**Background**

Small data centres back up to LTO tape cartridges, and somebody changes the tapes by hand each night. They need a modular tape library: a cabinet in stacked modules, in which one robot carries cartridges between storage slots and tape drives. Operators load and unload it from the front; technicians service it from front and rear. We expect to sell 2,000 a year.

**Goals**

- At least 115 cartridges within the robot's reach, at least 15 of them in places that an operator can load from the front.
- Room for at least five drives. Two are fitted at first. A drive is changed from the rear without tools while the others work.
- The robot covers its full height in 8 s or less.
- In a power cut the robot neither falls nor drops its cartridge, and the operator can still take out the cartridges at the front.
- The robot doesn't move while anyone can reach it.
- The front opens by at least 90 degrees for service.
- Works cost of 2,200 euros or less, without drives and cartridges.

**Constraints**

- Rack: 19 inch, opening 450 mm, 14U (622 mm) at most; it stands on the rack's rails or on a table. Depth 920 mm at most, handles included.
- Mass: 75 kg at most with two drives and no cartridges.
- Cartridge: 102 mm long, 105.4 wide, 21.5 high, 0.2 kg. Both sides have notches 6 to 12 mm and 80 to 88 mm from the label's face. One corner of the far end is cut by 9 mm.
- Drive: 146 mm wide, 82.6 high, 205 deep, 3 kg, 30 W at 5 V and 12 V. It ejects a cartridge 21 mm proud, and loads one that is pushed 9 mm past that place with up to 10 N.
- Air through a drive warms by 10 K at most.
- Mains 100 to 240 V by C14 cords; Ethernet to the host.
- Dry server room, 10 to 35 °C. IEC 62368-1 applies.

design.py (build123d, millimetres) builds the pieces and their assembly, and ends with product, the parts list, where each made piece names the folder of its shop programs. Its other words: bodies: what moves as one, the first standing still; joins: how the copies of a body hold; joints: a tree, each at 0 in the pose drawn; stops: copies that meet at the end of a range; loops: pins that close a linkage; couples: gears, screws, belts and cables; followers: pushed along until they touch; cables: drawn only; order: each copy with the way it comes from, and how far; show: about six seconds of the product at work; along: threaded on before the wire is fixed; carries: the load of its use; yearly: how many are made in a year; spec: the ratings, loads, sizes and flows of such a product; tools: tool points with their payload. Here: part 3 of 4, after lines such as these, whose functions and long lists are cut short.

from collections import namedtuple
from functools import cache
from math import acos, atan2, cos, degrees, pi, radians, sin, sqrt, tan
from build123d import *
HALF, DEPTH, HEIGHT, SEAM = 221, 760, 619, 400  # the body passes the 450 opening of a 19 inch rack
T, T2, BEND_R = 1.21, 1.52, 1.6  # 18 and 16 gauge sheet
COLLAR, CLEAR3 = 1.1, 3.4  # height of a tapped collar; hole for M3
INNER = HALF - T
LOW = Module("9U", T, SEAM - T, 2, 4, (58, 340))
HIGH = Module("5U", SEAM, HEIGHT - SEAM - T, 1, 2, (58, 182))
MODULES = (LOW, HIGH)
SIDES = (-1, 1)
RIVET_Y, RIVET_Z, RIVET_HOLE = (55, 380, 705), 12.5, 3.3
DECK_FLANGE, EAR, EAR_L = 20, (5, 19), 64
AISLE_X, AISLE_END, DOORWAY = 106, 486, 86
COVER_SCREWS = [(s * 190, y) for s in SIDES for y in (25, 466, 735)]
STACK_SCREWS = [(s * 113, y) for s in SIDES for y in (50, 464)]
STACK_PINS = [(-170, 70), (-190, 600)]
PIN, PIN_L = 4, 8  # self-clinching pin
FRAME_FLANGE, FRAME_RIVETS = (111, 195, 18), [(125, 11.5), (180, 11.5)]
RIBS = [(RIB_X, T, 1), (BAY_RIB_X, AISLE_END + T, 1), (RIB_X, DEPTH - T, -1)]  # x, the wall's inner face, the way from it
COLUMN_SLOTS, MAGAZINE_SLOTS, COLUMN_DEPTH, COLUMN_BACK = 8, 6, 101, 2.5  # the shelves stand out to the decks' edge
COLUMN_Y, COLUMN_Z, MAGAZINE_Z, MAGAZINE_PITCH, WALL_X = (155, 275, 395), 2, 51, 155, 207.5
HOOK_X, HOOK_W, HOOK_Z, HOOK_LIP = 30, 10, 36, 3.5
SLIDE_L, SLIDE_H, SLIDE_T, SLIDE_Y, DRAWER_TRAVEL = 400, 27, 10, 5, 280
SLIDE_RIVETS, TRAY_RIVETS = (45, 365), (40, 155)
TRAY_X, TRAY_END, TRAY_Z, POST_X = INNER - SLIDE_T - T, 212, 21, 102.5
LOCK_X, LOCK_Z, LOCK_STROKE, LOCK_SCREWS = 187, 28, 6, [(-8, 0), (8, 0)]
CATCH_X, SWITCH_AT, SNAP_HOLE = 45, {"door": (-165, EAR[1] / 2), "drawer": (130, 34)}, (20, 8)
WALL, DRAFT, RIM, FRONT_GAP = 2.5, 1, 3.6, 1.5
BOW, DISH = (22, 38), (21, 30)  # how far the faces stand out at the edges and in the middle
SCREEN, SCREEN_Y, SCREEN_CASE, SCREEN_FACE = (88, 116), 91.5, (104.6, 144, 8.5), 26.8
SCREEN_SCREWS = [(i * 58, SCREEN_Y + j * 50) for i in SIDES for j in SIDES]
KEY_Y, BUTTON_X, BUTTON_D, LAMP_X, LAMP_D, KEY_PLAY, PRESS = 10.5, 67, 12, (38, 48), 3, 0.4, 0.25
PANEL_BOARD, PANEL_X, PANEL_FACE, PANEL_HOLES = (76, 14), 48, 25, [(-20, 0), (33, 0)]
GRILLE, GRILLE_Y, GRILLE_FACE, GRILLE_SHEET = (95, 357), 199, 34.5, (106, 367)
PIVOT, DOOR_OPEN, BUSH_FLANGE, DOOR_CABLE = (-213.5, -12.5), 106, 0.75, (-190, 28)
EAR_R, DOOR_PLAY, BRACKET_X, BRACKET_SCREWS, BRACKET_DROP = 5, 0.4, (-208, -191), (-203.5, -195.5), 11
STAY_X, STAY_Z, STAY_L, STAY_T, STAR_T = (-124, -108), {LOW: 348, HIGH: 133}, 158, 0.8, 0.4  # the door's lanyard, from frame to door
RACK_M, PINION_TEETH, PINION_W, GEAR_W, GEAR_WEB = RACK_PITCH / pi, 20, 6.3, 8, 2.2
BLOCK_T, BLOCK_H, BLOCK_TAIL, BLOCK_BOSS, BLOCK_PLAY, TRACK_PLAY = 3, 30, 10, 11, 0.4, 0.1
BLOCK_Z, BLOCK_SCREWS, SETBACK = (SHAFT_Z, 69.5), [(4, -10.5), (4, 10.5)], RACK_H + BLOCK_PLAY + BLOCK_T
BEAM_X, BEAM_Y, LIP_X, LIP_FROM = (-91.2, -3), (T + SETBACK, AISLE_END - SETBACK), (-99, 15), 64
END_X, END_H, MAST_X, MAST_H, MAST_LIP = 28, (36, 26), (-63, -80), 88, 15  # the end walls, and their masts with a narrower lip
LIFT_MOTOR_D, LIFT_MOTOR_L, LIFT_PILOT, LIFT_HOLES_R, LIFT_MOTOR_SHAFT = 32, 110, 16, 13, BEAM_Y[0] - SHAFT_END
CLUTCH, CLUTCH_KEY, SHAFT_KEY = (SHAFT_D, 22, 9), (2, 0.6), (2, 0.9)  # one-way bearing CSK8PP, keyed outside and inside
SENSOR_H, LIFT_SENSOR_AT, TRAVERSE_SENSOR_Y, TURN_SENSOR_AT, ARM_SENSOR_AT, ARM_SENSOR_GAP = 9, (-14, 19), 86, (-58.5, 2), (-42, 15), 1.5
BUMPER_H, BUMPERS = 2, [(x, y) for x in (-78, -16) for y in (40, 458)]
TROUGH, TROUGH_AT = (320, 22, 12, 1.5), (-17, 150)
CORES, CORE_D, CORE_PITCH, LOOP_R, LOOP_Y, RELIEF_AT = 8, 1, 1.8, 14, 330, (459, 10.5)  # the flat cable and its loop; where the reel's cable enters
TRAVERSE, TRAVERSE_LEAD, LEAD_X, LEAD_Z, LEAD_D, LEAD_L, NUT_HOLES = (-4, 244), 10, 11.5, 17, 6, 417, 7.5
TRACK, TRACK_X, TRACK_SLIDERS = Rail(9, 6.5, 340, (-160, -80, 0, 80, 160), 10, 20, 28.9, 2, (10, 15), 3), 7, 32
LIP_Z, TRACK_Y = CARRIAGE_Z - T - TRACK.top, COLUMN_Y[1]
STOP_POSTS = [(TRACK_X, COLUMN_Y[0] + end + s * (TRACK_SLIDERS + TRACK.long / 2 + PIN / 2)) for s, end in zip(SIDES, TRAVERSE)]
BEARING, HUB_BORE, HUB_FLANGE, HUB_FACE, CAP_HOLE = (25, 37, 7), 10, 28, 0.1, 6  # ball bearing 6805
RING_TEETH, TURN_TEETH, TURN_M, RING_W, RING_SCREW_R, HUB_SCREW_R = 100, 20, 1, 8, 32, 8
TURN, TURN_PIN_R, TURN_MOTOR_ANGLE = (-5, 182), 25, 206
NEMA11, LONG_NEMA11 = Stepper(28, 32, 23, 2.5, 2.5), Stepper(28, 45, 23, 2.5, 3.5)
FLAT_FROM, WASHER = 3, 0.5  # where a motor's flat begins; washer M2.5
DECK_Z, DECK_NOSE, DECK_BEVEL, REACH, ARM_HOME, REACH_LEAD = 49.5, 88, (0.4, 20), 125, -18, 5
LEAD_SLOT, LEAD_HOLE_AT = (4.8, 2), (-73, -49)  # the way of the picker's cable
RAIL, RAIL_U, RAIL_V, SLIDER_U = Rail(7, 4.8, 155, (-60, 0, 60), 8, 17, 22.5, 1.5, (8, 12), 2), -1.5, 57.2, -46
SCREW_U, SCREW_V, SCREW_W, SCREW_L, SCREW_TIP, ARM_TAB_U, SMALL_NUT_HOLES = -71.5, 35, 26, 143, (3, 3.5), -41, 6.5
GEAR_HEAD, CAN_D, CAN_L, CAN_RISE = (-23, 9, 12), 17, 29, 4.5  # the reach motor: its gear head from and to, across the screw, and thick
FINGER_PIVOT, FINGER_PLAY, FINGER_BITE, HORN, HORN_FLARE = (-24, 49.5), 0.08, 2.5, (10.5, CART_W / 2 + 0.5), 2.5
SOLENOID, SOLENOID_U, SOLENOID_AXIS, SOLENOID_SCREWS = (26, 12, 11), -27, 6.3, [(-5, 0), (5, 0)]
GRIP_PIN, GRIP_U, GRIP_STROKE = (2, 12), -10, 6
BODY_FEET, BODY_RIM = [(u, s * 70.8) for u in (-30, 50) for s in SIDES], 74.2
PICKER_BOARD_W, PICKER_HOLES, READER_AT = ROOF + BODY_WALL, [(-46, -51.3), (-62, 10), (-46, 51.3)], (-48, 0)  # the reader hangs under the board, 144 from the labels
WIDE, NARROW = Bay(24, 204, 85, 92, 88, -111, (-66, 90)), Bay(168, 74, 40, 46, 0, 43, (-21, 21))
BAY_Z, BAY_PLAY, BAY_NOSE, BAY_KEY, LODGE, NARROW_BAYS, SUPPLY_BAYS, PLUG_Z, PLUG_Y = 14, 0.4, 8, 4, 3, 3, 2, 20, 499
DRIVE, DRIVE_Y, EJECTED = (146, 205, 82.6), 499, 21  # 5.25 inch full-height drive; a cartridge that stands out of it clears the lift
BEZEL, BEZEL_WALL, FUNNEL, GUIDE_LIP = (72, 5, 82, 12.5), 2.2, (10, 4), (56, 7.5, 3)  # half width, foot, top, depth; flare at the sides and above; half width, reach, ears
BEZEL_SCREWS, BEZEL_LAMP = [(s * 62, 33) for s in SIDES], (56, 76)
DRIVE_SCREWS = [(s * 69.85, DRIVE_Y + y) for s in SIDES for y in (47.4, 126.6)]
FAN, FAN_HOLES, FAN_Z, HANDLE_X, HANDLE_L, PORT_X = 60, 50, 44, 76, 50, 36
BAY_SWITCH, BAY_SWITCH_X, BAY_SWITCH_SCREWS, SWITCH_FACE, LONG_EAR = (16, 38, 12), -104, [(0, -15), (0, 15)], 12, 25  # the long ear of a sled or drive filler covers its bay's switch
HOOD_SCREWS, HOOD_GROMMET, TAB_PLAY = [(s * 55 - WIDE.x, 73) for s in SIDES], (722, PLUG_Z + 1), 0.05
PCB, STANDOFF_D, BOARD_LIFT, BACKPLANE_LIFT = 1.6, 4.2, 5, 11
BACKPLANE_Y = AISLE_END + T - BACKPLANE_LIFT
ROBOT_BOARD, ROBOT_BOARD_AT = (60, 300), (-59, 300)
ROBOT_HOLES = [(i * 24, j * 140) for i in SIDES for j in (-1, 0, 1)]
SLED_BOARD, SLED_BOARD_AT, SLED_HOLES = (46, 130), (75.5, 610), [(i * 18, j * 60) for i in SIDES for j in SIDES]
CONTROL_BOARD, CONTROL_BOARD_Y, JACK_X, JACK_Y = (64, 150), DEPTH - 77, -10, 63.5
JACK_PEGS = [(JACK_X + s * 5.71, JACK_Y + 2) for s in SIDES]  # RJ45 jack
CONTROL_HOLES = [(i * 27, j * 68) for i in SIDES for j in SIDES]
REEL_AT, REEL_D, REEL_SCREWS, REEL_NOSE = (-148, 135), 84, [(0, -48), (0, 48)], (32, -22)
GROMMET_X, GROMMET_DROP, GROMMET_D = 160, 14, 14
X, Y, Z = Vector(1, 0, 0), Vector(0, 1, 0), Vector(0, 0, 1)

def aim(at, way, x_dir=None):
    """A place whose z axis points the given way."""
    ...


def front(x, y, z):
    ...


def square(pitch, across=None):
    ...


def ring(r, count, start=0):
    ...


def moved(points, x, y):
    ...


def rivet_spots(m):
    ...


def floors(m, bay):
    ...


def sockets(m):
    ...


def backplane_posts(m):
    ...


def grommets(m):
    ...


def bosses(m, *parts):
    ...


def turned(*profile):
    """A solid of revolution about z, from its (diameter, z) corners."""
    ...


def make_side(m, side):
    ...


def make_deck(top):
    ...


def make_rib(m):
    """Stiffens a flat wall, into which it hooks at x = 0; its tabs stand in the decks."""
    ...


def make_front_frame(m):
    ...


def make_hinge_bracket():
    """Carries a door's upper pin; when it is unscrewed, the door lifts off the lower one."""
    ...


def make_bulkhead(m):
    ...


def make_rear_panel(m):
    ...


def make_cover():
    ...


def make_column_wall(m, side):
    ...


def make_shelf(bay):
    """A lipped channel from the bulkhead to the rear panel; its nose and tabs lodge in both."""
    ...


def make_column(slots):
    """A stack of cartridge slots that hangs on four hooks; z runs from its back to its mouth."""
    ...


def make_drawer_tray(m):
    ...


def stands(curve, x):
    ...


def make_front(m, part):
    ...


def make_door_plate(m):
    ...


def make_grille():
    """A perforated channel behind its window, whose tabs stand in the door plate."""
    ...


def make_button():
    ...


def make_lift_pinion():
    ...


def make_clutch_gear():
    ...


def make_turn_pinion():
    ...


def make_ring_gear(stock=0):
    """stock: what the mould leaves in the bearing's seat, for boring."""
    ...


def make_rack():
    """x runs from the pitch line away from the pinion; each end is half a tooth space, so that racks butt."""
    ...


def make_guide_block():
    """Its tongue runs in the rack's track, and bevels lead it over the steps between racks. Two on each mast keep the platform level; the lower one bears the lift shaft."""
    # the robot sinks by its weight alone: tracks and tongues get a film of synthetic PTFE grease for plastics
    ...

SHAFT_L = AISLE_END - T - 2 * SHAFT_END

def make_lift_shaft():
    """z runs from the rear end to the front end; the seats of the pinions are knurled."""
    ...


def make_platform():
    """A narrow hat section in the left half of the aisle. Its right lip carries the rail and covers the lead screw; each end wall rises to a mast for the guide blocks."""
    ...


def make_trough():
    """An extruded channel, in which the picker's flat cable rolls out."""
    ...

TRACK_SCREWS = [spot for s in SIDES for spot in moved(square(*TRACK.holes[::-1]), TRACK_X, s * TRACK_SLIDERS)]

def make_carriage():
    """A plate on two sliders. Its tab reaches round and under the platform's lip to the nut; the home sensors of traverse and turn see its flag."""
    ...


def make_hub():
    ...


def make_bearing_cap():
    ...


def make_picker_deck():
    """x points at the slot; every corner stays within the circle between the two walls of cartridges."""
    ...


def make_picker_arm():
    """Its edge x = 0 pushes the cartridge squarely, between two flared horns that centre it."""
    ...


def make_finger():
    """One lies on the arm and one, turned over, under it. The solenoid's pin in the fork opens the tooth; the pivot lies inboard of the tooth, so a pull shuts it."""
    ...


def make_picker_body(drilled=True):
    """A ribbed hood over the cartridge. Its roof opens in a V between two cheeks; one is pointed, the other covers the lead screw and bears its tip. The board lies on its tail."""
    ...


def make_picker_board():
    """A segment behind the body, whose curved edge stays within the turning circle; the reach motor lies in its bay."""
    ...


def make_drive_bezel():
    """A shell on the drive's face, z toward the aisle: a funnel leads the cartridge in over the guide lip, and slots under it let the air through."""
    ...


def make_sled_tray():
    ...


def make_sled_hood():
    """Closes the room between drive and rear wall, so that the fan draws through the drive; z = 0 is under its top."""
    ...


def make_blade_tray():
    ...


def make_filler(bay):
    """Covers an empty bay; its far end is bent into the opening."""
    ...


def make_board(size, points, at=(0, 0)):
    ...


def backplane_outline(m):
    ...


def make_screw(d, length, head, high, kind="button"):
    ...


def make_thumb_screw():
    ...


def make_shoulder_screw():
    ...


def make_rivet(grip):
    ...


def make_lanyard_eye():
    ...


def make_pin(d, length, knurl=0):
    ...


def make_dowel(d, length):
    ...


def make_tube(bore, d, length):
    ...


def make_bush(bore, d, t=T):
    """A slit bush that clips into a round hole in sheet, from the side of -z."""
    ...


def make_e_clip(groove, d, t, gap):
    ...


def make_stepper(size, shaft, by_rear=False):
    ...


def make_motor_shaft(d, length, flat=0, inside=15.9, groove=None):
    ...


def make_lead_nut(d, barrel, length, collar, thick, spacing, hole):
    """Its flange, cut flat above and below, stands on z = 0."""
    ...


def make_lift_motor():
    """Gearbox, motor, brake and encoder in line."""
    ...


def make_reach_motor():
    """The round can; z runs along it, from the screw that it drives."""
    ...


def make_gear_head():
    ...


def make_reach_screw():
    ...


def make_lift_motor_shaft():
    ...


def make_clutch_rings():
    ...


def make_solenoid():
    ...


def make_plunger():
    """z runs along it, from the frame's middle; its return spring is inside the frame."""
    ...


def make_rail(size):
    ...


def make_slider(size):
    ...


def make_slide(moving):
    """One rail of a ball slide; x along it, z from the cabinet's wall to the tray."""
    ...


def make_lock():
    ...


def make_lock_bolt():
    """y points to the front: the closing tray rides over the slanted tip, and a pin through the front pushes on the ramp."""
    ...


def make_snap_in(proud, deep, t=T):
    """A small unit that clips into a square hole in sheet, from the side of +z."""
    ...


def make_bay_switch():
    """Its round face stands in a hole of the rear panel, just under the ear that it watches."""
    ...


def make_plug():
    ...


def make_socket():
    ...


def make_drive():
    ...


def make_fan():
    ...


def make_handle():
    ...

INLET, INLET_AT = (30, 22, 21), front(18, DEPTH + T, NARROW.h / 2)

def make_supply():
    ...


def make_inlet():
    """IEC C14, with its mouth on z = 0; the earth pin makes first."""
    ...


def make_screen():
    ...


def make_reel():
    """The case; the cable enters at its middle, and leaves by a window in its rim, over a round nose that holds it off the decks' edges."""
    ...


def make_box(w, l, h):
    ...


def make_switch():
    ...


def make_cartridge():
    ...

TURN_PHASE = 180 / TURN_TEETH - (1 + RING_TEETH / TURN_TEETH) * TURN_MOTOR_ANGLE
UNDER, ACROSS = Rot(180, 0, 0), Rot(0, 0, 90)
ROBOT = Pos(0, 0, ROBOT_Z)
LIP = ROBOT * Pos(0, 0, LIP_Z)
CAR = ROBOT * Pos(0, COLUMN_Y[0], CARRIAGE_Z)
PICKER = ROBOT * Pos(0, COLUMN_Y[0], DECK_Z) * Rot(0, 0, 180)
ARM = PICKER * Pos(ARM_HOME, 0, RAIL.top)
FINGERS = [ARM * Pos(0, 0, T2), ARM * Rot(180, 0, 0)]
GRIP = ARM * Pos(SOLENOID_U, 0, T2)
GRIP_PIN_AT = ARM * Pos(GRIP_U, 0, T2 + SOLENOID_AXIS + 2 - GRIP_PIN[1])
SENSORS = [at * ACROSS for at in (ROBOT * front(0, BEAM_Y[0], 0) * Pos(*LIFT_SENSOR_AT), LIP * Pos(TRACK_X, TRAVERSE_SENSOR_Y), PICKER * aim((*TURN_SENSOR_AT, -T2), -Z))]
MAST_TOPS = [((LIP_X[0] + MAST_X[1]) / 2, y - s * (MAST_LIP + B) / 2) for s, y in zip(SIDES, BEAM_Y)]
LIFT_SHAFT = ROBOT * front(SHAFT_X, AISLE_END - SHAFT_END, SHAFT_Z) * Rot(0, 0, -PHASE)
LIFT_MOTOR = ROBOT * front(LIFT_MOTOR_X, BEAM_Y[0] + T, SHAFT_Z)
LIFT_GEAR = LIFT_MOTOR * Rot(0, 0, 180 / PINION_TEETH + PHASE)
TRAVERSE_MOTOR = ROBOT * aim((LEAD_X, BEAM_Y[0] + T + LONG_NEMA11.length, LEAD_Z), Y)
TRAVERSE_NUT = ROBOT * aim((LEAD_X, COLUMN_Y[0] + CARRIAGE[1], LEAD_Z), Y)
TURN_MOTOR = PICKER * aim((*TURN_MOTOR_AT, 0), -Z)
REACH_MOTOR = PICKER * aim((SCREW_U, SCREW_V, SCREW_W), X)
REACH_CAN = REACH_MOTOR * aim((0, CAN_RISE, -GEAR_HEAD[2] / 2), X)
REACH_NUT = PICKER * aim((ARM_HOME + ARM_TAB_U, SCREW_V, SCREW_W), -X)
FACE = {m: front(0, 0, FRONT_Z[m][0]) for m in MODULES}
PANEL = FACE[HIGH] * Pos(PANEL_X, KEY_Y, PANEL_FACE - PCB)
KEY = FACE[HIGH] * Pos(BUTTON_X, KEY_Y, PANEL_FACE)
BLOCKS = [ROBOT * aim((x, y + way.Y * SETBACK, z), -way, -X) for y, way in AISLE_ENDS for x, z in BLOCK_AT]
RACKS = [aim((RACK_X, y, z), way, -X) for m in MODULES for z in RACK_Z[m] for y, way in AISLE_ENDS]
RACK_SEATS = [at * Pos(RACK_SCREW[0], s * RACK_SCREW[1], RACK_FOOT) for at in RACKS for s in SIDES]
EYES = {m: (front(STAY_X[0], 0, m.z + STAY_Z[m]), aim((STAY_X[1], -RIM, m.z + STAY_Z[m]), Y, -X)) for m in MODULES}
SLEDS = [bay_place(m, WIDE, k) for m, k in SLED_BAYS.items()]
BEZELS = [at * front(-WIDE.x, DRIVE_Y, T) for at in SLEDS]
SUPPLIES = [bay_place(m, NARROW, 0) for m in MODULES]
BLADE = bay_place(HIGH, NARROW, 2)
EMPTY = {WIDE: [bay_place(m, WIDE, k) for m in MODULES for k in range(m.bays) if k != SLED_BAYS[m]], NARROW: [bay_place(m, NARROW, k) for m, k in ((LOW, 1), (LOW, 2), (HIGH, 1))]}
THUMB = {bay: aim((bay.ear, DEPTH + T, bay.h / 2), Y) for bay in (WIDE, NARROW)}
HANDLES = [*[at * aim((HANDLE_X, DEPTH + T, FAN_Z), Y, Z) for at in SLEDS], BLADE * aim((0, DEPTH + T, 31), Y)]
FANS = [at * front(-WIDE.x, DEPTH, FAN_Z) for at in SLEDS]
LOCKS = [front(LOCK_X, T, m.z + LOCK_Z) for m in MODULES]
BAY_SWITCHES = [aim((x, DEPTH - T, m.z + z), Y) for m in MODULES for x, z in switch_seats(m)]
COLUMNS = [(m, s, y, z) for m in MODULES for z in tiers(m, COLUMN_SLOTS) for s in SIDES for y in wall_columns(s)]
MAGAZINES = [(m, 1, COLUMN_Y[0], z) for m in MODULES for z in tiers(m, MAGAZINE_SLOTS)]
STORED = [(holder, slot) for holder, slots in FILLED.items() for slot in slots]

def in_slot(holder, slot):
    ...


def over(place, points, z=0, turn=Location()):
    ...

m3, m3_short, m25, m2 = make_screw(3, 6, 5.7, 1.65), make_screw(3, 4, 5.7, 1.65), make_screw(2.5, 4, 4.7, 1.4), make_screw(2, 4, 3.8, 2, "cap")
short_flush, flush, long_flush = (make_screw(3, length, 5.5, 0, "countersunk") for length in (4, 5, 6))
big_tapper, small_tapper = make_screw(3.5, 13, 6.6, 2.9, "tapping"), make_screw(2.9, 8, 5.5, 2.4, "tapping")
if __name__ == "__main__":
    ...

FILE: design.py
    thumb, pin, low_post = make_thumb_screw(), make_pin(PIN, PIN_L, T), make_tube(3, STANDOFF_D, BOARD_LIFT)
    grommet, bumper, light_pipe = make_bush(GROMMET_D - 2, GROMMET_D), turned((0, 0), (10, 0), (8.4, -BUMPER_H), (0, -BUMPER_H)), make_pin(LAMP_D, 10, 2)

    (bottom_deck, top_deck), cover, column, magazine = map(make_deck, (False, True)), make_cover(), make_column(COLUMN_SLOTS), make_column(MAGAZINE_SLOTS)
    corner_rivet, deck_rivet, slide_rivet = make_rivet(3 * T), make_rivet(2 * T), make_rivet(T + 1)
    rack, pinion, guide, socket, cartridge = make_rack(), make_lift_pinion(), make_guide_block(), make_socket(), make_cartridge()
    clutch_inner, clutch_outer = make_clutch_rings()
    wide_shelf, narrow_shelf, wide_filler, narrow_filler = make_shelf(WIDE), make_shelf(NARROW), make_filler(WIDE), make_filler(NARROW)
    assembly = Compound(children=[
        Pos(0, 0, T) * Rot(0, 180, 0) * cover,  # Cover-1
        Pos(0, 0, HEIGHT - T) * cover,  # Cover-2
        *[at * flush for at in over(Location(), COVER_SCREWS, 0, UNDER) + over(Location(), COVER_SCREWS, HEIGHT)],  # Cover screw
        *[Pos(0, 0, m.z) * bottom_deck for m in MODULES],  # Bottom deck
        *[Pos(0, 0, m.z + m.h - T) * top_deck for m in MODULES],  # Top deck
        aim((-HALF, 0, LOW.z), X) * make_side(LOW, -1),  # Left side 9U-1
        aim((INNER, 0, LOW.z), X) * make_side(LOW, 1),  # Right side 9U-1
        aim((-HALF, 0, HIGH.z), X) * make_side(HIGH, -1),  # Left side 5U-1
        aim((INNER, 0, HIGH.z), X) * make_side(HIGH, 1),  # Right side 5U-1
        *[aim((s * HALF, y, m.z + z), X * s) * corner_rivet for m in MODULES for s in SIDES for y, z in rivet_spots(m) if y != RIVET_Y[1]],  # Corner rivet
        *[aim((s * HALF, y, m.z + z), X * s) * deck_rivet for m in MODULES for s in SIDES for y, z in rivet_spots(m) if y == RIVET_Y[1]],  # Deck rivet
        front(0, T, LOW.z) * make_front_frame(LOW),  # Front frame 9U-1
        front(0, T, HIGH.z) * make_front_frame(HIGH),  # Front frame 5U-1
        front(0, AISLE_END + T, LOW.z) * make_bulkhead(LOW),  # Bulkhead 9U-1
        front(0, AISLE_END + T, HIGH.z) * make_bulkhead(HIGH),  # Bulkhead 5U-1
        front(0, DEPTH, LOW.z) * make_rear_panel(LOW),  # Rear panel 9U-1
        front(0, DEPTH, HIGH.z) * make_rear_panel(HIGH),  # Rear panel 5U-1
        *[Pos(x, y, m.z + z) * way * deck_rivet for m in MODULES for z, way in ((0, UNDER), (m.h, Location())) for x, y in FRAME_RIVETS],  # Frame rivet
        *[aim((x - way * T / 2, y, LOW.z), X * way, Y * way) * make_rib(LOW) for x, y, way in RIBS],  # Rib 9U
        *[aim((x - way * T / 2, y, HIGH.z), X * way, Y * way) * make_rib(HIGH) for x, y, way in RIBS],  # Rib 5U
        aim((-WALL_X - T, 0, LOW.z), X) * make_column_wall(LOW, -1),  # Left column wall 9U-1
        aim((WALL_X, 0, LOW.z), X) * make_column_wall(LOW, 1),  # Right column wall 9U-1
        aim((-WALL_X - T, 0, HIGH.z), X) * make_column_wall(HIGH, -1),  # Left column wall 5U-1
        aim((WALL_X, 0, HIGH.z), X) * make_column_wall(HIGH, 1),  # Right column wall 5U-1
        *[Pos(WIDE.x, 0, m.z + z - T) * wide_shelf for m in MODULES for z in floors(m, WIDE)],  # Drive shelf
        *[Pos(NARROW.x, 0, m.z + z - T) * narrow_shelf for m in MODULES for z in floors(m, NARROW)],  # Supply shelf
        *[at * pin for at in over(Location(), STACK_PINS, SEAM - T)],  # Stacking pin
        *[at * thumb for at in over(Location(), STACK_SCREWS, SEAM + T)],  # Stacking screw
        *[aim((s * WALL_X, y, m.z + z), X * -s, Y * -s) * column for m, s, y, z in COLUMNS],  # Slot column
        *[at * rack for at in RACKS],  # Rack
        *[at * m3 for at in RACK_SEATS],  # Rack screw

        FACE[LOW] * make_front(LOW, "left"),  # Left front 9U-1
        FACE[LOW] * make_front(LOW, "centre"),  # Centre front 9U-1
        FACE[LOW] * make_front(LOW, "right"),  # Drawer front 9U-1
        FACE[HIGH] * make_front(HIGH, "left"),  # Left front 5U-1
        FACE[HIGH] * make_front(HIGH, "centre"),  # Centre front 5U-1
        FACE[HIGH] * make_front(HIGH, "right"),  # Drawer front 5U-1
        front(0, -RIM, LOW.z) * make_door_plate(LOW),  # Door plate 9U-1
        front(0, -RIM, HIGH.z) * make_door_plate(HIGH),  # Door plate 5U-1
        *[at * big_tapper for m in MODULES for at in over(FACE[m], bosses(m, "left", "centre"), RIM, UNDER)],  # Door screw
        *[at * big_tapper for m in MODULES for at in over(FACE[m], bosses(m, "right"), RIM, UNDER)],  # Drawer screw
        *[aim((*PIVOT, z), way) * pin for m in MODULES for z, way in ((m.z, Z), (m.z + m.h, -Z))],  # Hinge pin
        *[aim((*PIVOT, z), way) * make_bush(PIN, 5.5) for m in MODULES for z, way in ((m.z + T + BUSH_FLANGE, Z), (m.z + m.h - T2 - BUSH_FLANGE - DOOR_PLAY, -Z))],  # Hinge bush
        *[Pos(0, 0, m.z + m.h - T2) * make_hinge_bracket() for m in MODULES],  # Hinge bracket
        *[aim((x, T, m.z + m.h - BRACKET_DROP), Y) * m3_short for m in MODULES for x in BRACKET_SCREWS],  # Bracket screw
        *[at * make_tube(3.2, 6, STAR_T) for m in MODULES for at in EYES[m]],  # Lanyard washer
        *[at * Pos(0, 0, STAR_T) * make_lanyard_eye() for m in MODULES for at in EYES[m]],  # Lanyard eye
        *[at * Pos(0, 0, STAR_T + STAY_T) * m3_short for m in MODULES for at in EYES[m]],  # Lanyard screw
        *[front(CATCH_X, 0, m.z + m.h - EAR[1] / 2) * make_snap_in(RIM, 7) for m in MODULES],  # Door magnet
        *[front(0, 0, m.z) * Pos(*SWITCH_AT["door"]) * make_snap_in(RIM - 1, 7) for m in MODULES],  # Door switch
        *[front(0, 0, m.z) * Pos(*SWITCH_AT["drawer"]) * make_snap_in(RIM - 1, 7) for m in MODULES],  # Drawer switch
        FACE[LOW] * Pos(0, GRILLE_Y, GRILLE_FACE - T) * make_grille(),  # Grille-1
        FACE[HIGH] * Pos(0, 0, SCREEN_FACE) * make_screen(),  # Touch screen-1
        *[at * small_tapper for at in over(FACE[HIGH], SCREEN_SCREWS, SCREEN_FACE - SCREEN_CASE[2], UNDER)],  # Screen screw
        PANEL * make_board(PANEL_BOARD, PANEL_HOLES),  # Panel board-1
        *[at * small_tapper for at in over(PANEL, PANEL_HOLES, 0, UNDER)],  # Panel screw
        KEY * make_switch(),  # Power switch-1
        KEY * Pos(0, 0, 2) * make_pin(3.5, 3),  # Switch plunger-1
        KEY * make_button(),  # Button-1
        *[FACE[HIGH] * aim((x, KEY_Y, stands(BOW, LAMP_X[0])), -Z) * light_pipe for x in LAMP_X],  # Light pipe

        aim((TRAY_X, 0, LOW.z), X) * make_drawer_tray(LOW),  # Drawer tray 9U-1
        aim((TRAY_X, 0, HIGH.z), X) * make_drawer_tray(HIGH),  # Drawer tray 5U-1
        *[aim((INNER, SLIDE_Y, m.z + z), -X) * make_slide(False) for m in MODULES for z in m.slides],  # Cabinet rail
        *[aim((INNER, SLIDE_Y, m.z + z), -X) * make_slide(True) for m in MODULES for z in m.slides],  # Drawer rail
        *[aim((HALF, y, m.z + z), X) * slide_rivet for m in MODULES for z in m.slides for y in SLIDE_RIVETS],  # Slide rivet
        *[aim((TRAY_X, y, m.z + z), -X) * slide_rivet for m in MODULES for z in m.slides for y in TRAY_RIVETS],  # Tray rivet
        *[aim((TRAY_X, y, m.z + z), -X, -Y) * magazine for m, s, y, z in MAGAZINES],  # Magazine
        *[at * make_lock() for at in LOCKS],  # Drawer lock
        *[at * aim((0, 0, -7), X) * make_lock_bolt() for at in LOCKS],  # Lock bolt
        *[at * m3_short for lock in LOCKS for at in over(lock, LOCK_SCREWS, T)],  # Lock screw
        *[at * make_bay_switch() for at in BAY_SWITCHES],  # Bay switch
        *[at * m3_short for seat in BAY_SWITCHES for at in over(seat, BAY_SWITCH_SCREWS, T)],  # Bay switch screw
        ARM * Pos(0, 0, -RAIL.top) * cartridge,  # Cartridge-1
        *[in_slot(*place) * cartridge for place in STORED],  # Cartridge

        ROBOT * make_platform(),  # Platform-1
        *[at * bumper for at in over(ROBOT, BUMPERS) + over(ROBOT, MAST_TOPS, MAST_H, UNDER)],  # Bumper
        ROBOT * Pos(*TROUGH_AT, T) * ACROSS * make_trough(),  # Trough-1
        LIFT_MOTOR * make_lift_motor(),  # Lift motor-1
        LIFT_GEAR * make_lift_motor_shaft(),  # Lift motor shaft-1
        LIFT_GEAR * Pos(0, 0, LIFT_MOTOR_SHAFT - CLUTCH[2]) * clutch_inner,  # Clutch inner ring-1
        LIFT_GEAR * Pos(0, 0, LIFT_MOTOR_SHAFT - CLUTCH[2]) * clutch_outer,  # Clutch outer ring-1
        LIFT_GEAR * Pos(0, 0, LIFT_MOTOR_SHAFT - GEAR_W) * make_clutch_gear(),  # Clutch gear-1
        *[at * flush for at in over(LIFT_MOTOR, ring(LIFT_HOLES_R, 4, 45), T)],  # Lift motor screw
        LIFT_SHAFT * make_lift_shaft(),  # Lift shaft-1
        *[LIFT_SHAFT * Pos(0, 0, z) * pinion for z in (SHAFT_L - PINION_W, 0)],  # Lift pinion
        *[at * guide for at in BLOCKS],  # Guide block
        *[at * long_flush for seat in BLOCKS for at in over(seat, BLOCK_SCREWS, BLOCK_T)],  # Block screw
        *[at * low_post for at in over(ROBOT, moved(ROBOT_HOLES, *ROBOT_BOARD_AT))],  # Robot standoff
        ROBOT * Pos(*ROBOT_BOARD_AT, BOARD_LIFT) * make_board(ROBOT_BOARD, ROBOT_HOLES),  # Robot board-1
        *[at * m3 for at in over(ROBOT, moved(ROBOT_HOLES, *ROBOT_BOARD_AT), BOARD_LIFT + PCB)],  # Robot board screw
        *[at * make_pin(PIN, 10, T) for at in over(LIP, STOP_POSTS, -T)],  # Stop post
        *[at * make_snap_in(SENSOR_H, 2.5, T2) for at in SENSORS],  # Home sensor
        ROBOT * aim((BEAM_X[0], *RELIEF_AT), X) * make_bush(3, CAP_HOLE),  # Strain relief-1
        TRAVERSE_MOTOR * make_stepper(LONG_NEMA11, LEAD_D, by_rear=True),  # Traverse motor-1
        TRAVERSE_MOTOR * make_motor_shaft(LEAD_D, LEAD_L),  # Traverse screw-1
        TRAVERSE_NUT * make_lead_nut(LEAD_D, 8.5, 12, 21, 3, NUT_HOLES, CLEAR3),  # Traverse nut-1
        *[at * m25 for at in over(TRAVERSE_MOTOR, square(LONG_NEMA11.holes), -LONG_NEMA11.length - T, UNDER)],  # Traverse motor screw
        *[TRAVERSE_NUT * Pos(s * NUT_HOLES, 0, 3) * m3 for s in SIDES],  # Traverse nut screw
        ROBOT * front(LEAD_X, BEAM_Y[1], LEAD_Z) * make_bush(LEAD_D, LEAD_D + 2),  # Screw bush-1
        LIP * Pos(TRACK_X, TRACK_Y) * ACROSS * make_rail(TRACK),  # Traverse rail-1
        *[LIP * Pos(TRACK_X, COLUMN_Y[0] + s * TRACK_SLIDERS) * ACROSS * make_slider(TRACK) for s in SIDES],  # Traverse slider
        *[at * flush for at in over(LIP, [(TRACK_X, TRACK_Y + y) for y in TRACK.screws], -T, UNDER)],  # Traverse rail screw
        CAR * Pos(0, 0, -T) * make_carriage(),  # Carriage-1
        *[at * short_flush for at in over(CAR, TRACK_SCREWS)],  # Carriage screw
        CAR * make_ring_gear(),  # Ring gear-1
        *[at * small_tapper for at in over(CAR, ring(RING_SCREW_R, 3), -T, UNDER)],  # Ring gear screw
        CAR * make_tube(29.2, *BEARING[1:]),  # Bearing outer ring-1

        CAR * make_tube(BEARING[0], 28.8, BEARING[2]),  # Bearing inner ring-1
        CAR * Rot(0, 0, 180) * make_hub(),  # Hub-1
        CAR * make_tube(7.2, HUB_BORE - 0.2, 9),  # Hub liner-1
        CAR * Rot(0, 0, 180) * Pos(0, 0, -T2) * make_bearing_cap(),  # Bearing cap-1
        *[at * make_bush(CAP_HOLE - 1.5, CAP_HOLE, T2) for at in (CAR * Pos(0, 0, -T2), PICKER * aim((*LEAD_HOLE_AT, 0), -Z))],  # Picker grommet
        *[at * m3 for at in over(CAR * Rot(0, 0, 180), ring(HUB_SCREW_R, 3), -T2, UNDER)],  # Cap screw
        *[at * flush for at in over(PICKER, ring(HUB_SCREW_R, 3))],  # Deck screw
        PICKER * Pos(0, 0, -T2) * make_picker_deck(),  # Picker deck-1
        PICKER * aim((TURN_PIN_R, 0, 0), -Z) * pin,  # Turn stop pin-1
        TURN_MOTOR * make_stepper(NEMA11, 5),  # Turn motor-1

        TURN_MOTOR * Rot(0, 0, TURN_PHASE) * make_motor_shaft(5, 11.5, 0.5, groove=FLAT_FROM + PINION_W),  # Turn motor shaft-1
        TURN_MOTOR * Rot(0, 0, TURN_PHASE) * Pos(0, 0, FLAT_FROM) * make_turn_pinion(),  # Turn pinion-1
        TURN_MOTOR * Pos(0, 0, FLAT_FROM + PINION_W) * make_e_clip(3.2, 7, 0.6, 2.7),  # Pinion clip-1
        *[at * make_tube(2.7, 6, WASHER) for at in over(TURN_MOTOR, square(NEMA11.holes), T2)],  # Turn motor washer
        *[at * m25 for at in over(TURN_MOTOR, square(NEMA11.holes), T2 + WASHER)],  # Turn motor screw
        REACH_CAN * make_reach_motor(),  # Reach motor-1
        REACH_MOTOR * make_gear_head(),  # Reach gear head-1
        REACH_MOTOR * make_reach_screw(),  # Reach screw-1
        *[REACH_MOTOR * Pos(s * SMALL_NUT_HOLES, 0, T2) * m2 for s in SIDES],  # Reach motor screw
        REACH_NUT * make_lead_nut(5, 7, 8, 18, 2.5, SMALL_NUT_HOLES, 2.4),  # Reach nut-1
        *[REACH_NUT * Pos(s * SMALL_NUT_HOLES, 0, 2.5) * m2 for s in SIDES],  # Reach nut screw
        PICKER * Pos(RAIL_U, RAIL_V, 0) * make_rail(RAIL),  # Arm rail-1
        PICKER * Pos(ARM_HOME + SLIDER_U, RAIL_V, 0) * make_slider(RAIL),  # Arm slider-1
        *[PICKER * Pos(RAIL_U + u, RAIL_V, 2.5) * m2 for u in RAIL.screws],  # Rail screw
        PICKER * Pos(*ARM_SENSOR_AT) * make_snap_in(RAIL.top - ARM_SENSOR_GAP, 2.5, T2),  # Arm sensor-1
        ARM * make_picker_arm(),  # Picker arm-1
        *[at * m2 for at in over(ARM, moved(square(*RAIL.holes), SLIDER_U, RAIL_V), T2)],  # Arm screw
        *[at * Pos(0, 0, FINGER_PLAY) * make_finger() for at in FINGERS],  # Finger
        *[at * Pos(*FINGER_PIVOT) * make_shoulder_screw() for at in FINGERS],  # Finger screw
        GRIP * make_solenoid(),  # Grip solenoid-1
        GRIP * aim((0, 0, SOLENOID_AXIS), X) * make_plunger(),  # Grip plunger-1
        GRIP_PIN_AT * make_dowel(*GRIP_PIN),  # Grip pin-1
        *[at * m2 for at in over(GRIP, SOLENOID_SCREWS, -T2, UNDER)],  # Solenoid screw
        PICKER * make_picker_body(),  # Picker body-1
        *[at * small_tapper for at in over(PICKER, BODY_FEET, -T2, UNDER)],  # Picker body screw
        PICKER * Pos(0, 0, PICKER_BOARD_W) * make_picker_board(),  # Picker board-1
        *[at * small_tapper for at in over(PICKER, PICKER_HOLES, PICKER_BOARD_W + PCB)],  # Picker board screw
        PICKER * Pos(*READER_AT, PICKER_BOARD_W) * UNDER * make_box(14, 21, 8),  # Barcode reader-1
        front(REEL_AT[0], AISLE_END, HIGH.z + REEL_AT[1]) * make_reel(),  # Cable reel-1
        *[at * grommet for m in MODULES for at in over(front(0, AISLE_END + T, m.z), grommets(m))],  # Grommet
        *[aim((DOOR_CABLE[0], y, HIGH.z + DOOR_CABLE[1]), way) * grommet for y, way in ((0, Y), (-RIM, -Y))],  # Door grommet
        *[at * m3 for at in over(front(REEL_AT[0], AISLE_END, HIGH.z + REEL_AT[1]), REEL_SCREWS, 2.5)],  # Reel screw

        aim((0, BACKPLANE_Y - PCB, LOW.z), Y, -X) * make_board(*backplane_outline(LOW)),  # Backplane 9U-1
        aim((0, BACKPLANE_Y - PCB, HIGH.z), Y, -X) * make_board(*backplane_outline(HIGH)),  # Backplane 5U-1
        *[at * make_tube(3, STANDOFF_D, BACKPLANE_LIFT) for m in MODULES for at in over(front(0, AISLE_END + T, m.z), backplane_posts(m))],  # Backplane standoff
        *[at * m3 for m in MODULES for at in over(front(0, BACKPLANE_Y - PCB, m.z), backplane_posts(m))],  # Backplane screw
        *[aim((x, BACKPLANE_Y, m.z + z), Y) * socket for m in MODULES for x, z in sockets(m)],  # Bay socket
        *[at * make_sled_tray() for at in SLEDS],  # Sled tray
        *[at * Pos(-WIDE.x, 0, T) * make_drive() for at in SLEDS],  # Tape drive
        *[at * flush for sled in SLEDS for at in over(sled, moved(DRIVE_SCREWS, -WIDE.x, 0), 0, UNDER)],  # Drive screw
        *[at * make_drive_bezel() for at in BEZELS],  # Drive bezel
        *[at * m3 for bezel in BEZELS for at in over(bezel, BEZEL_SCREWS, BEZEL_WALL)],  # Bezel screw
        *[at * Pos(*BEZEL_LAMP, BEZEL[3]) * UNDER * light_pipe for at in BEZELS],  # Bezel light pipe
        *[at * low_post for sled in SLEDS for at in over(sled, moved(SLED_HOLES, *SLED_BOARD_AT))],  # Sled standoff
        *[at * Pos(*SLED_BOARD_AT, BOARD_LIFT) * make_board(SLED_BOARD, SLED_HOLES) for at in SLEDS],  # Sled board
        *[at * m3 for sled in SLEDS for at in over(sled, moved(SLED_HOLES, *SLED_BOARD_AT), BOARD_LIFT + PCB)],  # Sled board screw
        *[at * make_fan() for at in FANS],  # Fan
        *[at * make_screw(5, 10, 7.5, 2, "tapping") for fan in FANS for at in over(fan, square(FAN_HOLES), -T, UNDER)],  # Fan screw
        *[at * Pos(0, 0, DRIVE[2]) * make_sled_hood() for at in SLEDS],  # Sled hood
        *[at * aim((x, DEPTH + T, z), Y) * m3_short for at in SLEDS for x, z in HOOD_SCREWS],  # Hood screw
        *[at * aim((DRIVE[0] / 2 - WIDE.x, *HOOD_GROMMET), -X) * grommet for at in SLEDS],  # Hood grommet
        *[at * aim((PORT_X, DEPTH + T, FAN_Z), Y) * make_snap_in(2, 14) for at in SLEDS],  # Data port
        *[at * front(bay.plug, PLUG_Y, PLUG_Z) * make_plug() for at, bay in zip([*SLEDS, BLADE], (WIDE, WIDE, NARROW))],  # Bay plug
        *[at * make_handle() for at in HANDLES],  # Handle
        *[at * Pos(s * HANDLE_L / 2, 0, -grip) * UNDER * m3 for at, grip in zip(HANDLES, [2 * T + TAB_PLAY] * len(SLEDS) + [T]) for s in SIDES],  # Handle screw
        BLADE * make_blade_tray(),  # Blade tray-1
        *[at * low_post for at in over(BLADE, moved(CONTROL_HOLES, 0, CONTROL_BOARD_Y))],  # Blade standoff
        BLADE * Pos(0, CONTROL_BOARD_Y, BOARD_LIFT) * make_board(CONTROL_BOARD, CONTROL_HOLES + JACK_PEGS),  # Control board-1
        *[at * m3 for at in over(BLADE, moved(CONTROL_HOLES, 0, CONTROL_BOARD_Y), BOARD_LIFT + PCB)],  # Control board screw
        *[at * make_supply() for at in SUPPLIES],  # Power supply
        *[at * INLET_AT * make_inlet() for at in SUPPLIES],  # Mains inlet
        *[at * front(0, DEPTH + T, 0) * wide_filler for at in EMPTY[WIDE]],  # Drive filler
        *[at * front(0, DEPTH + T, 0) * narrow_filler for at in EMPTY[NARROW]],  # Supply filler
        *[at * THUMB[bay] * thumb for bay, ats in ((WIDE, SLEDS), (NARROW, [*SUPPLIES, BLADE])) for at in ats],  # Thumb screw
        *[at * THUMB[bay] * thumb for bay in EMPTY for at in EMPTY[bay]],  # Filler screw
    ])


# ---------------------------------------------------------------- product
def of(name, *numbers):
    return [f"{name}-{k}" for k in numbers]


def upto(name, count, start=0):
    return of(name, *range(start + 1, start + count + 1))


def share(name, m, low, high=None):
    """The copies that belong to one module; the lower module's are numbered first."""
    return upto(name, low) if m is LOW else upto(name, low if high is None else high, low)


def own(name, m):
    return f"{name} {m.name}-1"


def one(name, m):
    return share(name, m, 1)[0]


def stored_in(*holders):
    return [f"Cartridge-{k}" for k, (holder, _) in enumerate(STORED, 2) if holder in holders]


def put(copies, way=Z, travel=60, **more):
    return {"put": [copies] if isinstance(copies, str) else copies, "from": way, "travel": travel, **more}


def group(name, steps, way=Z, travel=60, **more):
    return [{"group": name, "steps": steps}, put("@" + name, way, travel, **more)]


def lead(copies, *moves):
    return {"put": copies, "path": moves}


def hang(copy, side):
    return lead([copy], Z * (HOOK_LIP + 0.1), X * -side * 150, Z * 450)


def made(names, material, finish):
    return {name: {"folder": name.lower().replace(" ", "_"), "material": material, "finish": finish} for name in names}


def both(*names):
    return [f"{name} {m.name}" for name in names for m in MODULES]


def bought(names, what, material=None, finish=None, grams=None, **more):
    words = {"material": material, "finish": finish, "grams": grams, **more}
    return {name: {"bought": what, **{k: v for k, v in words.items() if v}} for name in names.split(", ")}


def threads(points, d, z0, z1, male=False, pitch=None):
    return [{"male": male, "d": d, "pitch": pitch or {2: 0.4, 2.5: 0.45, 3: 0.5, 4: 0.7}[d], "from": [x, y, z0], "to": [x, y, z1]} for x, y in points]


def flat_heads(names, length):
    return bought(names, f"undercut flat-head screw M3 x {length}, head 5.5 x 1.2", "steel", "blackened steel", 0.07 * length, threads=threads(AXIS, 3, -1.25, -length, True))


def joint(name, kind, on, at, axis, span=None, **more):
    return {"name": name, "type": kind, "on": on, "moves": name, "at": at.position if isinstance(at, Location) else at, "axis": axis, **({"range": span} if span else {}), **more}


AXIS = [(0, 0)]
STEEL, GALVANISED, BLACK, PLASTIC = "steel DC01", "galvanised steel DX51D", "#2b2b2d paint", "#2b2b2d plastic"
LIFTER = "planetary gear motor 32 mm, 24 V 50 rpm 1.8 N m, shaft 8 mm f7 with key 2, with encoder and power-off brake"
TRAVERSER = f"lead screw stepper motor 11 x 45, 24 V 0.1 N m, Tr{LEAD_D} x {TRAVERSE_LEAD}, {LEAD_L} long, tapped at the rear"
REACHER = f"DC gear motor {CAN_D} mm, 24 V 900 rpm 0.04 N m, with encoder, angle gear head and lead screw Tr5 x {REACH_LEAD}, {SCREW_L} long"
TURNER = "NEMA stepper motor 11, 28 x 32, 24 V 0.06 N m, D shaft 5 x 11.5 with clip groove, to order"
ARM_GUIDE, TRACK_GUIDE = f"profile rail and carriage miniature 7, {RAIL.length} long, with end stops", f"profile rail and two carriages miniature 9, {TRACK.length} long, tapped from below"
SLIDE, LOCK = "ball slide 27 x 400, opens 280, 12 kg, for 3.2 rivets", "solenoid latch 24 V 5 W, stroke 6, sprung out, with push release"
SWITCH, SUPPLY = "tact switch 6 x 6 x 5, 3.5 N, 50 mA", "hot-swap power supply 100-240 V to 24 V 350 W, with fuse, C14 inlet and fan 12 CFM, float 1"
GRIPPER = f"push solenoid 24 V 6 W, 26 x 12 x 11, stroke {GRIP_STROKE}, 2 N, with return spring 0.6 N"
PIECES = {
    **made(["Cover", "Grille", *both("Left side", "Right side", "Door plate", "Drawer tray")], STEEL, BLACK),
    **made(["Bottom deck", "Top deck", *both("Front frame", "Bulkhead", "Rear panel", "Left column wall", "Right column wall", "Rib"), "Drive shelf", "Supply shelf",
            "Platform", "Carriage", "Sled tray", "Sled hood", "Blade tray", "Drive filler", "Supply filler"], GALVANISED, "zinc steel"),
    **made(["Picker deck", "Picker arm", "Finger"], "stainless steel 304", "blackened steel"), **made(["Bearing cap", "Hinge bracket"], "stainless steel 304", "stainless steel"),
    **made([*both("Left front", "Centre front", "Drawer front")], "PC-ABS V0", PLASTIC),
    **made(["Button", "Picker body", "Drive bezel"], "PC-ABS V0", "black plastic"), **made(["Trough"], "PVC", "black plastic"),
    **made(["Slot column", "Magazine"], "PC V0", "black plastic"),
    **made(["Rack"], "PA6-GF30 V0", "black plastic"), **made(["Ring gear", "Clutch gear"], "PA6-GF30", "black plastic"),
    **made(["Lift pinion", "Turn pinion", "Guide block"], "acetal (POM)", "white plastic"),
    **made(["Lift shaft"], "stainless steel 303", "stainless steel"),
    **made(["Hub"], "aluminium 6061-T6", "aluminium"),
    **made(["Panel board", "Robot board", "Picker board", "Sled board", "Control board", *both("Backplane")], "FR4", "#1c6b3a plastic"),
    # machine screws are ordered with a locking patch, which their names leave out
    **bought("Rack screw, Cap screw, Bezel screw, Sled board screw, Robot board screw, Traverse nut screw, Reel screw, Backplane screw, Handle screw, Control board screw", "ISO7380 M3x6"),
    **bought("Lock screw, Lanyard screw, Bracket screw, Hood screw, Bay switch screw", "ISO7380 M3x4"),
    **bought("Turn motor screw, Traverse motor screw", "ISO7380 M2.5x4"), **bought("Turn motor washer", "ISO7089 M2.5"),
    **bought("Reach motor screw, Reach nut screw, Rail screw, Arm screw, Solenoid screw", "ISO4762 M2x4"),
    **bought("Finger screw", "shoulder screw DIN 923 M3 x 1.6", "steel", "zinc steel", 0.9, threads=threads(AXIS, 3, 0, -4.5, True)), **bought("Grip pin", "ISO2338 2x12"),
    **flat_heads("Carriage screw", 4), **flat_heads("Cover screw, Lift motor screw, Traverse rail screw, Drive screw, Deck screw", 5), **flat_heads("Block screw", 6),
    **bought("Door screw, Drawer screw", "TAPPING 3.5x13"),
    **bought("Fan screw", "self-tapping screw 5 x 10, for holes of 4.3 in plastic frames", "steel", "zinc steel", 1.6, threads=threads(AXIS, 5, 0, -10, True, -2)),
    **bought("Screen screw, Panel screw, Ring gear screw, Picker body screw, Picker board screw", "TAPPING 2.9x8"),
    **bought("Stacking screw, Thumb screw, Filler screw", "captive thumb screw M3 x 6", "steel", "nickel", 4, threads=threads(AXIS, 3, 0, -6, True)),
    **bought("Corner rivet", "steel blind rivet 3.2 x 8, countersunk", "steel", BLACK, 0.5, set=True),
    **bought("Deck rivet, Frame rivet, Slide rivet, Tray rivet", "steel blind rivet 3.2 x 6, countersunk", "steel", BLACK, 0.4, set=True),
    **bought("Stacking pin", "self-clinching pin 4 x 8, knurled", "steel", "zinc steel", 0.8),
    **bought("Hinge pin, Turn stop pin", "self-clinching pin 4 x 8, knurled, hardened, for stainless sheet", "stainless steel 420", "stainless steel", 0.8),
    # lanyard and toothed washers also bond each door to the bare frame
    **bought("Lanyard washer", "toothed lock washer DIN 6797 A 3.2", "spring steel", "zinc steel", 0.05),
    **bought("Lanyard eye", f"M3 eye of a steel lanyard 1.5 x {STAY_L}, 1000 N", "stainless steel 304", "stainless steel", 0.6),
    **bought("Robot standoff, Sled standoff, Blade standoff", f"STANDOFF M3x{BOARD_LIFT}"), **bought("Backplane standoff", f"STANDOFF M3x{BACKPLANE_LIFT}"),
    **bought("Stop post", "self-clinching pin 4 x 10, knurled", "steel", "zinc steel", 1),
    **bought("Pinion clip", "DIN6799 3.2"), **bought("Bumper", f"FOOT 10x{BUMPER_H}"),
    **bought("Bearing outer ring, Bearing inner ring", "BEARING 6805"),
    **bought("Clutch inner ring, Clutch outer ring", "one-way clutch bearing CSK8PP, 8 x 22 x 9, 2.5 N m", "bearing steel", "ground steel", 8),

    **bought("Hinge bush", "slit clip bearing for sheet, 4 x 5.5", "acetal (POM)", "black plastic", 0.1),
    **bought("Screw bush", "slit clip bearing for sheet, 6 x 8", "acetal (POM)", "black plastic", 0.2),
    **bought("Grommet, Door grommet, Hood grommet", "snap-in cable bushing 12 x 14", "PA6", "black plastic", 0.4),
    **bought("Picker grommet", "snap-in cable bushing 4.5 x 6", "PA6", "black plastic", 0.1),
    **bought("Strain relief", "snap-in strain relief bushing 3 x 6", "PA6", "black plastic", 0.2),
    **bought("Hub liner", "nylon spacer sleeve 7.2 x 9.8 x 9", "PA6", "white plastic", 0.4),
    **bought("Door magnet", "snap-in magnetic catch, 12 N", "ferrite magnet in PA6", "black plastic", 6),
    **bought("Door switch, Drawer switch", "snap-in inductive interlock switch 24 V, PNP, range 4", "PA6", "black plastic", 4),
    **bought("Home sensor", "snap-in inductive sensor 24 V, NPN, range 4", "PA6", "black plastic", 4),
    **bought("Arm sensor", "flat snap-in inductive sensor 24 V, NPN, range 4", "PA6", "black plastic", 3),
    **bought("Data port", "snap-in SAS feed-through", "PA6", "black plastic", 6),
    **bought("Bay switch", "flush inductive interlock switch 24 V, PNP, range 4, tapped M3", "aluminium", "aluminium", 20, threads=threads(BAY_SWITCH_SCREWS, 3, 0, -4)),
    **bought("Touch screen", "touch screen 5.7 inch with RS-485 controller, 24 V 3 W", "glass", "#c9d2dc plastic", 220),
    **bought("Power switch, Switch plunger", SWITCH, "PA6", "black plastic", 0.15),
    **bought("Light pipe, Bezel light pipe", "press-in light pipe 3 x 10, knurled", "PC", "clear", 0.1),
    **bought("Cabinet rail, Drawer rail", SLIDE, "zinc steel", "zinc steel", 105),
    **bought("Drawer lock", LOCK, "steel", "zinc steel", 30, threads=threads(LOCK_SCREWS, 3, 0, -4)), **bought("Lock bolt", LOCK, "steel", "steel", 7),
    **bought("Cartridge", "LTO tape cartridge", "PC", "#1f9d5c plastic", 200, prop=True),

    **bought("Lift motor", LIFTER, "steel", "black paint", 380, threads=threads(ring(LIFT_HOLES_R, 4, 45), 3, 0, -5)), **bought("Lift motor shaft", LIFTER, "steel", "steel", 11),
    **bought("Traverse motor", TRAVERSER, "steel", "black paint", 150, threads=threads(square(LONG_NEMA11.holes), 2.5, -LONG_NEMA11.length, LONG_NEMA11.deep - LONG_NEMA11.length)),
    **bought("Traverse screw", TRAVERSER, "stainless steel 304", "steel", 80, threads=threads(AXIS, LEAD_D, 3, LEAD_L - 12, True, 2)),
    **bought("Traverse nut", TRAVERSER, "acetal (POM)", "black plastic", 2, threads=threads(AXIS, LEAD_D, 0, 12, pitch=2)),
    **bought("Traverse rail", TRACK_GUIDE, "bearing steel", "ground steel", 125, threads=threads([(u, 0) for u in TRACK.screws], 3, 0, TRACK.h - 1.5)),
    **bought("Traverse slider", TRACK_GUIDE, "bearing steel", "ground steel", 16, threads=threads(square(*TRACK.holes), 3, TRACK.top, TRACK.top - 3.5)),
    **bought("Reach motor", REACHER, "steel", "nickel", 28), **bought("Reach gear head", REACHER, "brass", "brass", 14, threads=threads([(s * SMALL_NUT_HOLES, 0) for s in SIDES], 2, 0, -3.5)),
    **bought("Reach screw", REACHER, "stainless steel 304", "blackened steel", 22, threads=threads(AXIS, 5, 3, SCREW_L - SCREW_TIP[1], True, 1)),
    **bought("Reach nut", REACHER, "acetal (POM)", "black plastic", 1, threads=threads(AXIS, 5, 0, 8, pitch=1)),
    **bought("Turn motor", TURNER, "steel", "black paint", 110, threads=threads(square(NEMA11.holes), 2.5, 0, -NEMA11.deep)), **bought("Turn motor shaft", TURNER, "steel", "steel", 4),
    **bought("Arm rail", ARM_GUIDE, "bearing steel", "ground steel", 33),
    **bought("Arm slider", ARM_GUIDE, "bearing steel", "ground steel", 10, threads=threads(square(*RAIL.holes), 2, RAIL.top, RAIL.top - 3.5)),
    **bought("Grip solenoid", GRIPPER, "steel", "zinc steel", 16, threads=threads(SOLENOID_SCREWS, 2, 0, 3.5)), **bought("Grip plunger", GRIPPER, "steel", "nickel", 4),
    **bought("Barcode reader", "barcode scan engine 3.3 V 0.4 W, field 48 degrees, board mount", "PC", "black plastic", 4),
    **bought("Cable reel", "spring-return flat cable reel with outlet guide, 6 ways, 1.8 m, 24 V 4 A, pull 3 N", "ABS", "black plastic", 160),
    **bought("Bay socket", "blind-mate board socket, 8 ways, 24 V 20 A", "PBT-GF30 V0", "black plastic", 6),
    **bought("Bay plug", "blind-mate snap-in plug, 8 ways, 24 V 20 A, float 1", "PBT-GF30 V0", "black plastic", 5),
    **bought("Tape drive", "LTO tape drive for libraries, 5.25 inch full height, without bezel, 5 V 3.4 A and 12 V 1.1 A, 30 W", "steel", "dark grey paint", 3000,
             threads=threads(DRIVE_SCREWS, 3, 0, 6) + [{"male": False, "d": 3, "pitch": 0.5, "from": [x, DRIVE_Y, z], "to": [x, DRIVE_Y + 6, z]} for x, z in BEZEL_SCREWS]),
    **bought("Fan", "fan 60 x 25 24 V 3 W 26 CFM 70 Pa", "PBT-GF30 V0", "black plastic", 70),
    **bought("Handle", "bow handle 50, M3", "aluminium", "aluminium", 12, threads=threads([(s * HANDLE_L / 2, 0) for s in SIDES], 3, 0, 6)),
    # mains stays inside the supply, whose earthed case is bonded to the bare rear panel by its ear and thumb screw
    **bought("Power supply", SUPPLY, "steel", "zinc steel", 1200), **bought("Mains inlet", SUPPLY, "PBT-GF30 V0", "black plastic", 8),
}

# rear units: name of the body, the copy that slides, its place and bay; each has one thumb screw
UNITS = [("sled 9U", "Sled tray-1", SLEDS[0], WIDE), ("sled 5U", "Sled tray-2", SLEDS[1], WIDE), ("supply 9U", "Power supply-1", SUPPLIES[0], NARROW),
         ("supply 5U", "Power supply-2", SUPPLIES[1], NARROW), ("blade", "Blade tray-1", BLADE, NARROW)]
BODIES = {
    "cabinet": [],
    "lift": ["Platform-1", *upto("Bumper", 6), "Trough-1", "Lift motor-1", *upto("Lift motor screw", 4), *upto("Guide block", 4), *upto("Block screw", 8),
             *upto("Robot standoff", 6), "Robot board-1", *upto("Robot board screw", 6), *upto("Stop post", 2), "Traverse motor-1", *upto("Traverse motor screw", 4),
             "Screw bush-1", "Traverse rail-1", *upto("Traverse rail screw", 5), *upto("Home sensor", 2), "Strain relief-1"],
    "lift motor": ["Lift motor shaft-1", "Clutch inner ring-1", "Clutch outer ring-1", "Clutch gear-1"],
    "lift shaft": ["Lift shaft-1", *upto("Lift pinion", 2)], "traverse motor": ["Traverse screw-1"],
    "traverse": ["Carriage-1", *upto("Traverse slider", 2), *upto("Carriage screw", 8), "Traverse nut-1", *upto("Traverse nut screw", 2), "Ring gear-1", *upto("Ring gear screw", 3), "Bearing outer ring-1"],
    "turn": ["Bearing inner ring-1", "Hub-1", "Hub liner-1", "Bearing cap-1", *upto("Picker grommet", 2), *upto("Cap screw", 3), *upto("Deck screw", 3), "Picker deck-1", "Turn stop pin-1",
             "Turn motor-1", *upto("Turn motor washer", 4), *upto("Turn motor screw", 4), "Reach motor-1", "Reach gear head-1", *upto("Reach motor screw", 2), "Arm rail-1", *upto("Rail screw", 3),
             "Picker body-1", *upto("Picker body screw", 4), "Picker board-1", *upto("Picker board screw", 3), "Barcode reader-1", "Home sensor-3", "Arm sensor-1"],
    "turn motor": ["Turn motor shaft-1", "Turn pinion-1", "Pinion clip-1"], "reach motor": ["Reach screw-1"],
    "reach": ["Picker arm-1", "Arm slider-1", *upto("Arm screw", 4), "Reach nut-1", *upto("Reach nut screw", 2), "Grip solenoid-1", *upto("Solenoid screw", 2), *upto("Finger screw", 2)],
    "grip": ["Grip plunger-1", "Grip pin-1"], "finger 1": ["Finger-1"], "finger 2": ["Finger-2"], "cartridge": ["Cartridge-1"],
    "button": ["Button-1"], "plunger": ["Switch plunger-1"],
    "blade": ["Blade tray-1", *upto("Blade standoff", 4), "Control board-1", *upto("Control board screw", 4), "Bay plug-3", "Handle-3", *of("Handle screw", 5, 6)],
    **{f"{name} screw": [f"Thumb screw-{k + 1}"] for k, (name, *_) in enumerate(UNITS)},
}
IN_DOOR = {LOW: ["Grille-1"], HIGH: ["Door grommet-2", "Touch screen-1", *upto("Screen screw", 4), "Panel board-1", *upto("Panel screw", 2), "Power switch-1", *upto("Light pipe", 2)]}
for m in MODULES:
    BODIES["door " + m.name] = [own("Door plate", m), own("Left front", m), own("Centre front", m), *share("Door screw", m, 12, 8), *share("Hinge bush", m, 2), *IN_DOOR[m],
                                *(share("Lanyard " + part, m, 2)[1] for part in ("washer", "eye", "screw"))]
    BODIES["drawer " + m.name] = [own("Drawer tray", m), own("Drawer front", m), *share("Drawer screw", m, 6, 4), *share("Drawer rail", m, 2), *share("Tray rivet", m, 4),
                                  *share("Magazine", m, 2, 1), *stored_in(*share("Magazine", m, 2, 1))]
    BODIES["bolt " + m.name] = [one("Lock bolt", m)]
    BODIES["sled " + m.name] = [*(one(n, m) for n in ("Sled tray", "Tape drive", "Drive bezel", "Bezel light pipe", "Sled board", "Fan", "Sled hood", "Hood grommet", "Data port", "Bay plug", "Handle")),
                                *(copy for n in ("Hood screw", "Bezel screw", "Handle screw") for copy in share(n, m, 2)),
                                *(copy for n in ("Drive screw", "Fan screw", "Sled standoff", "Sled board screw") for copy in share(n, m, 4))]
    BODIES["supply " + m.name] = [one("Power supply", m), one("Mains inlet", m)]
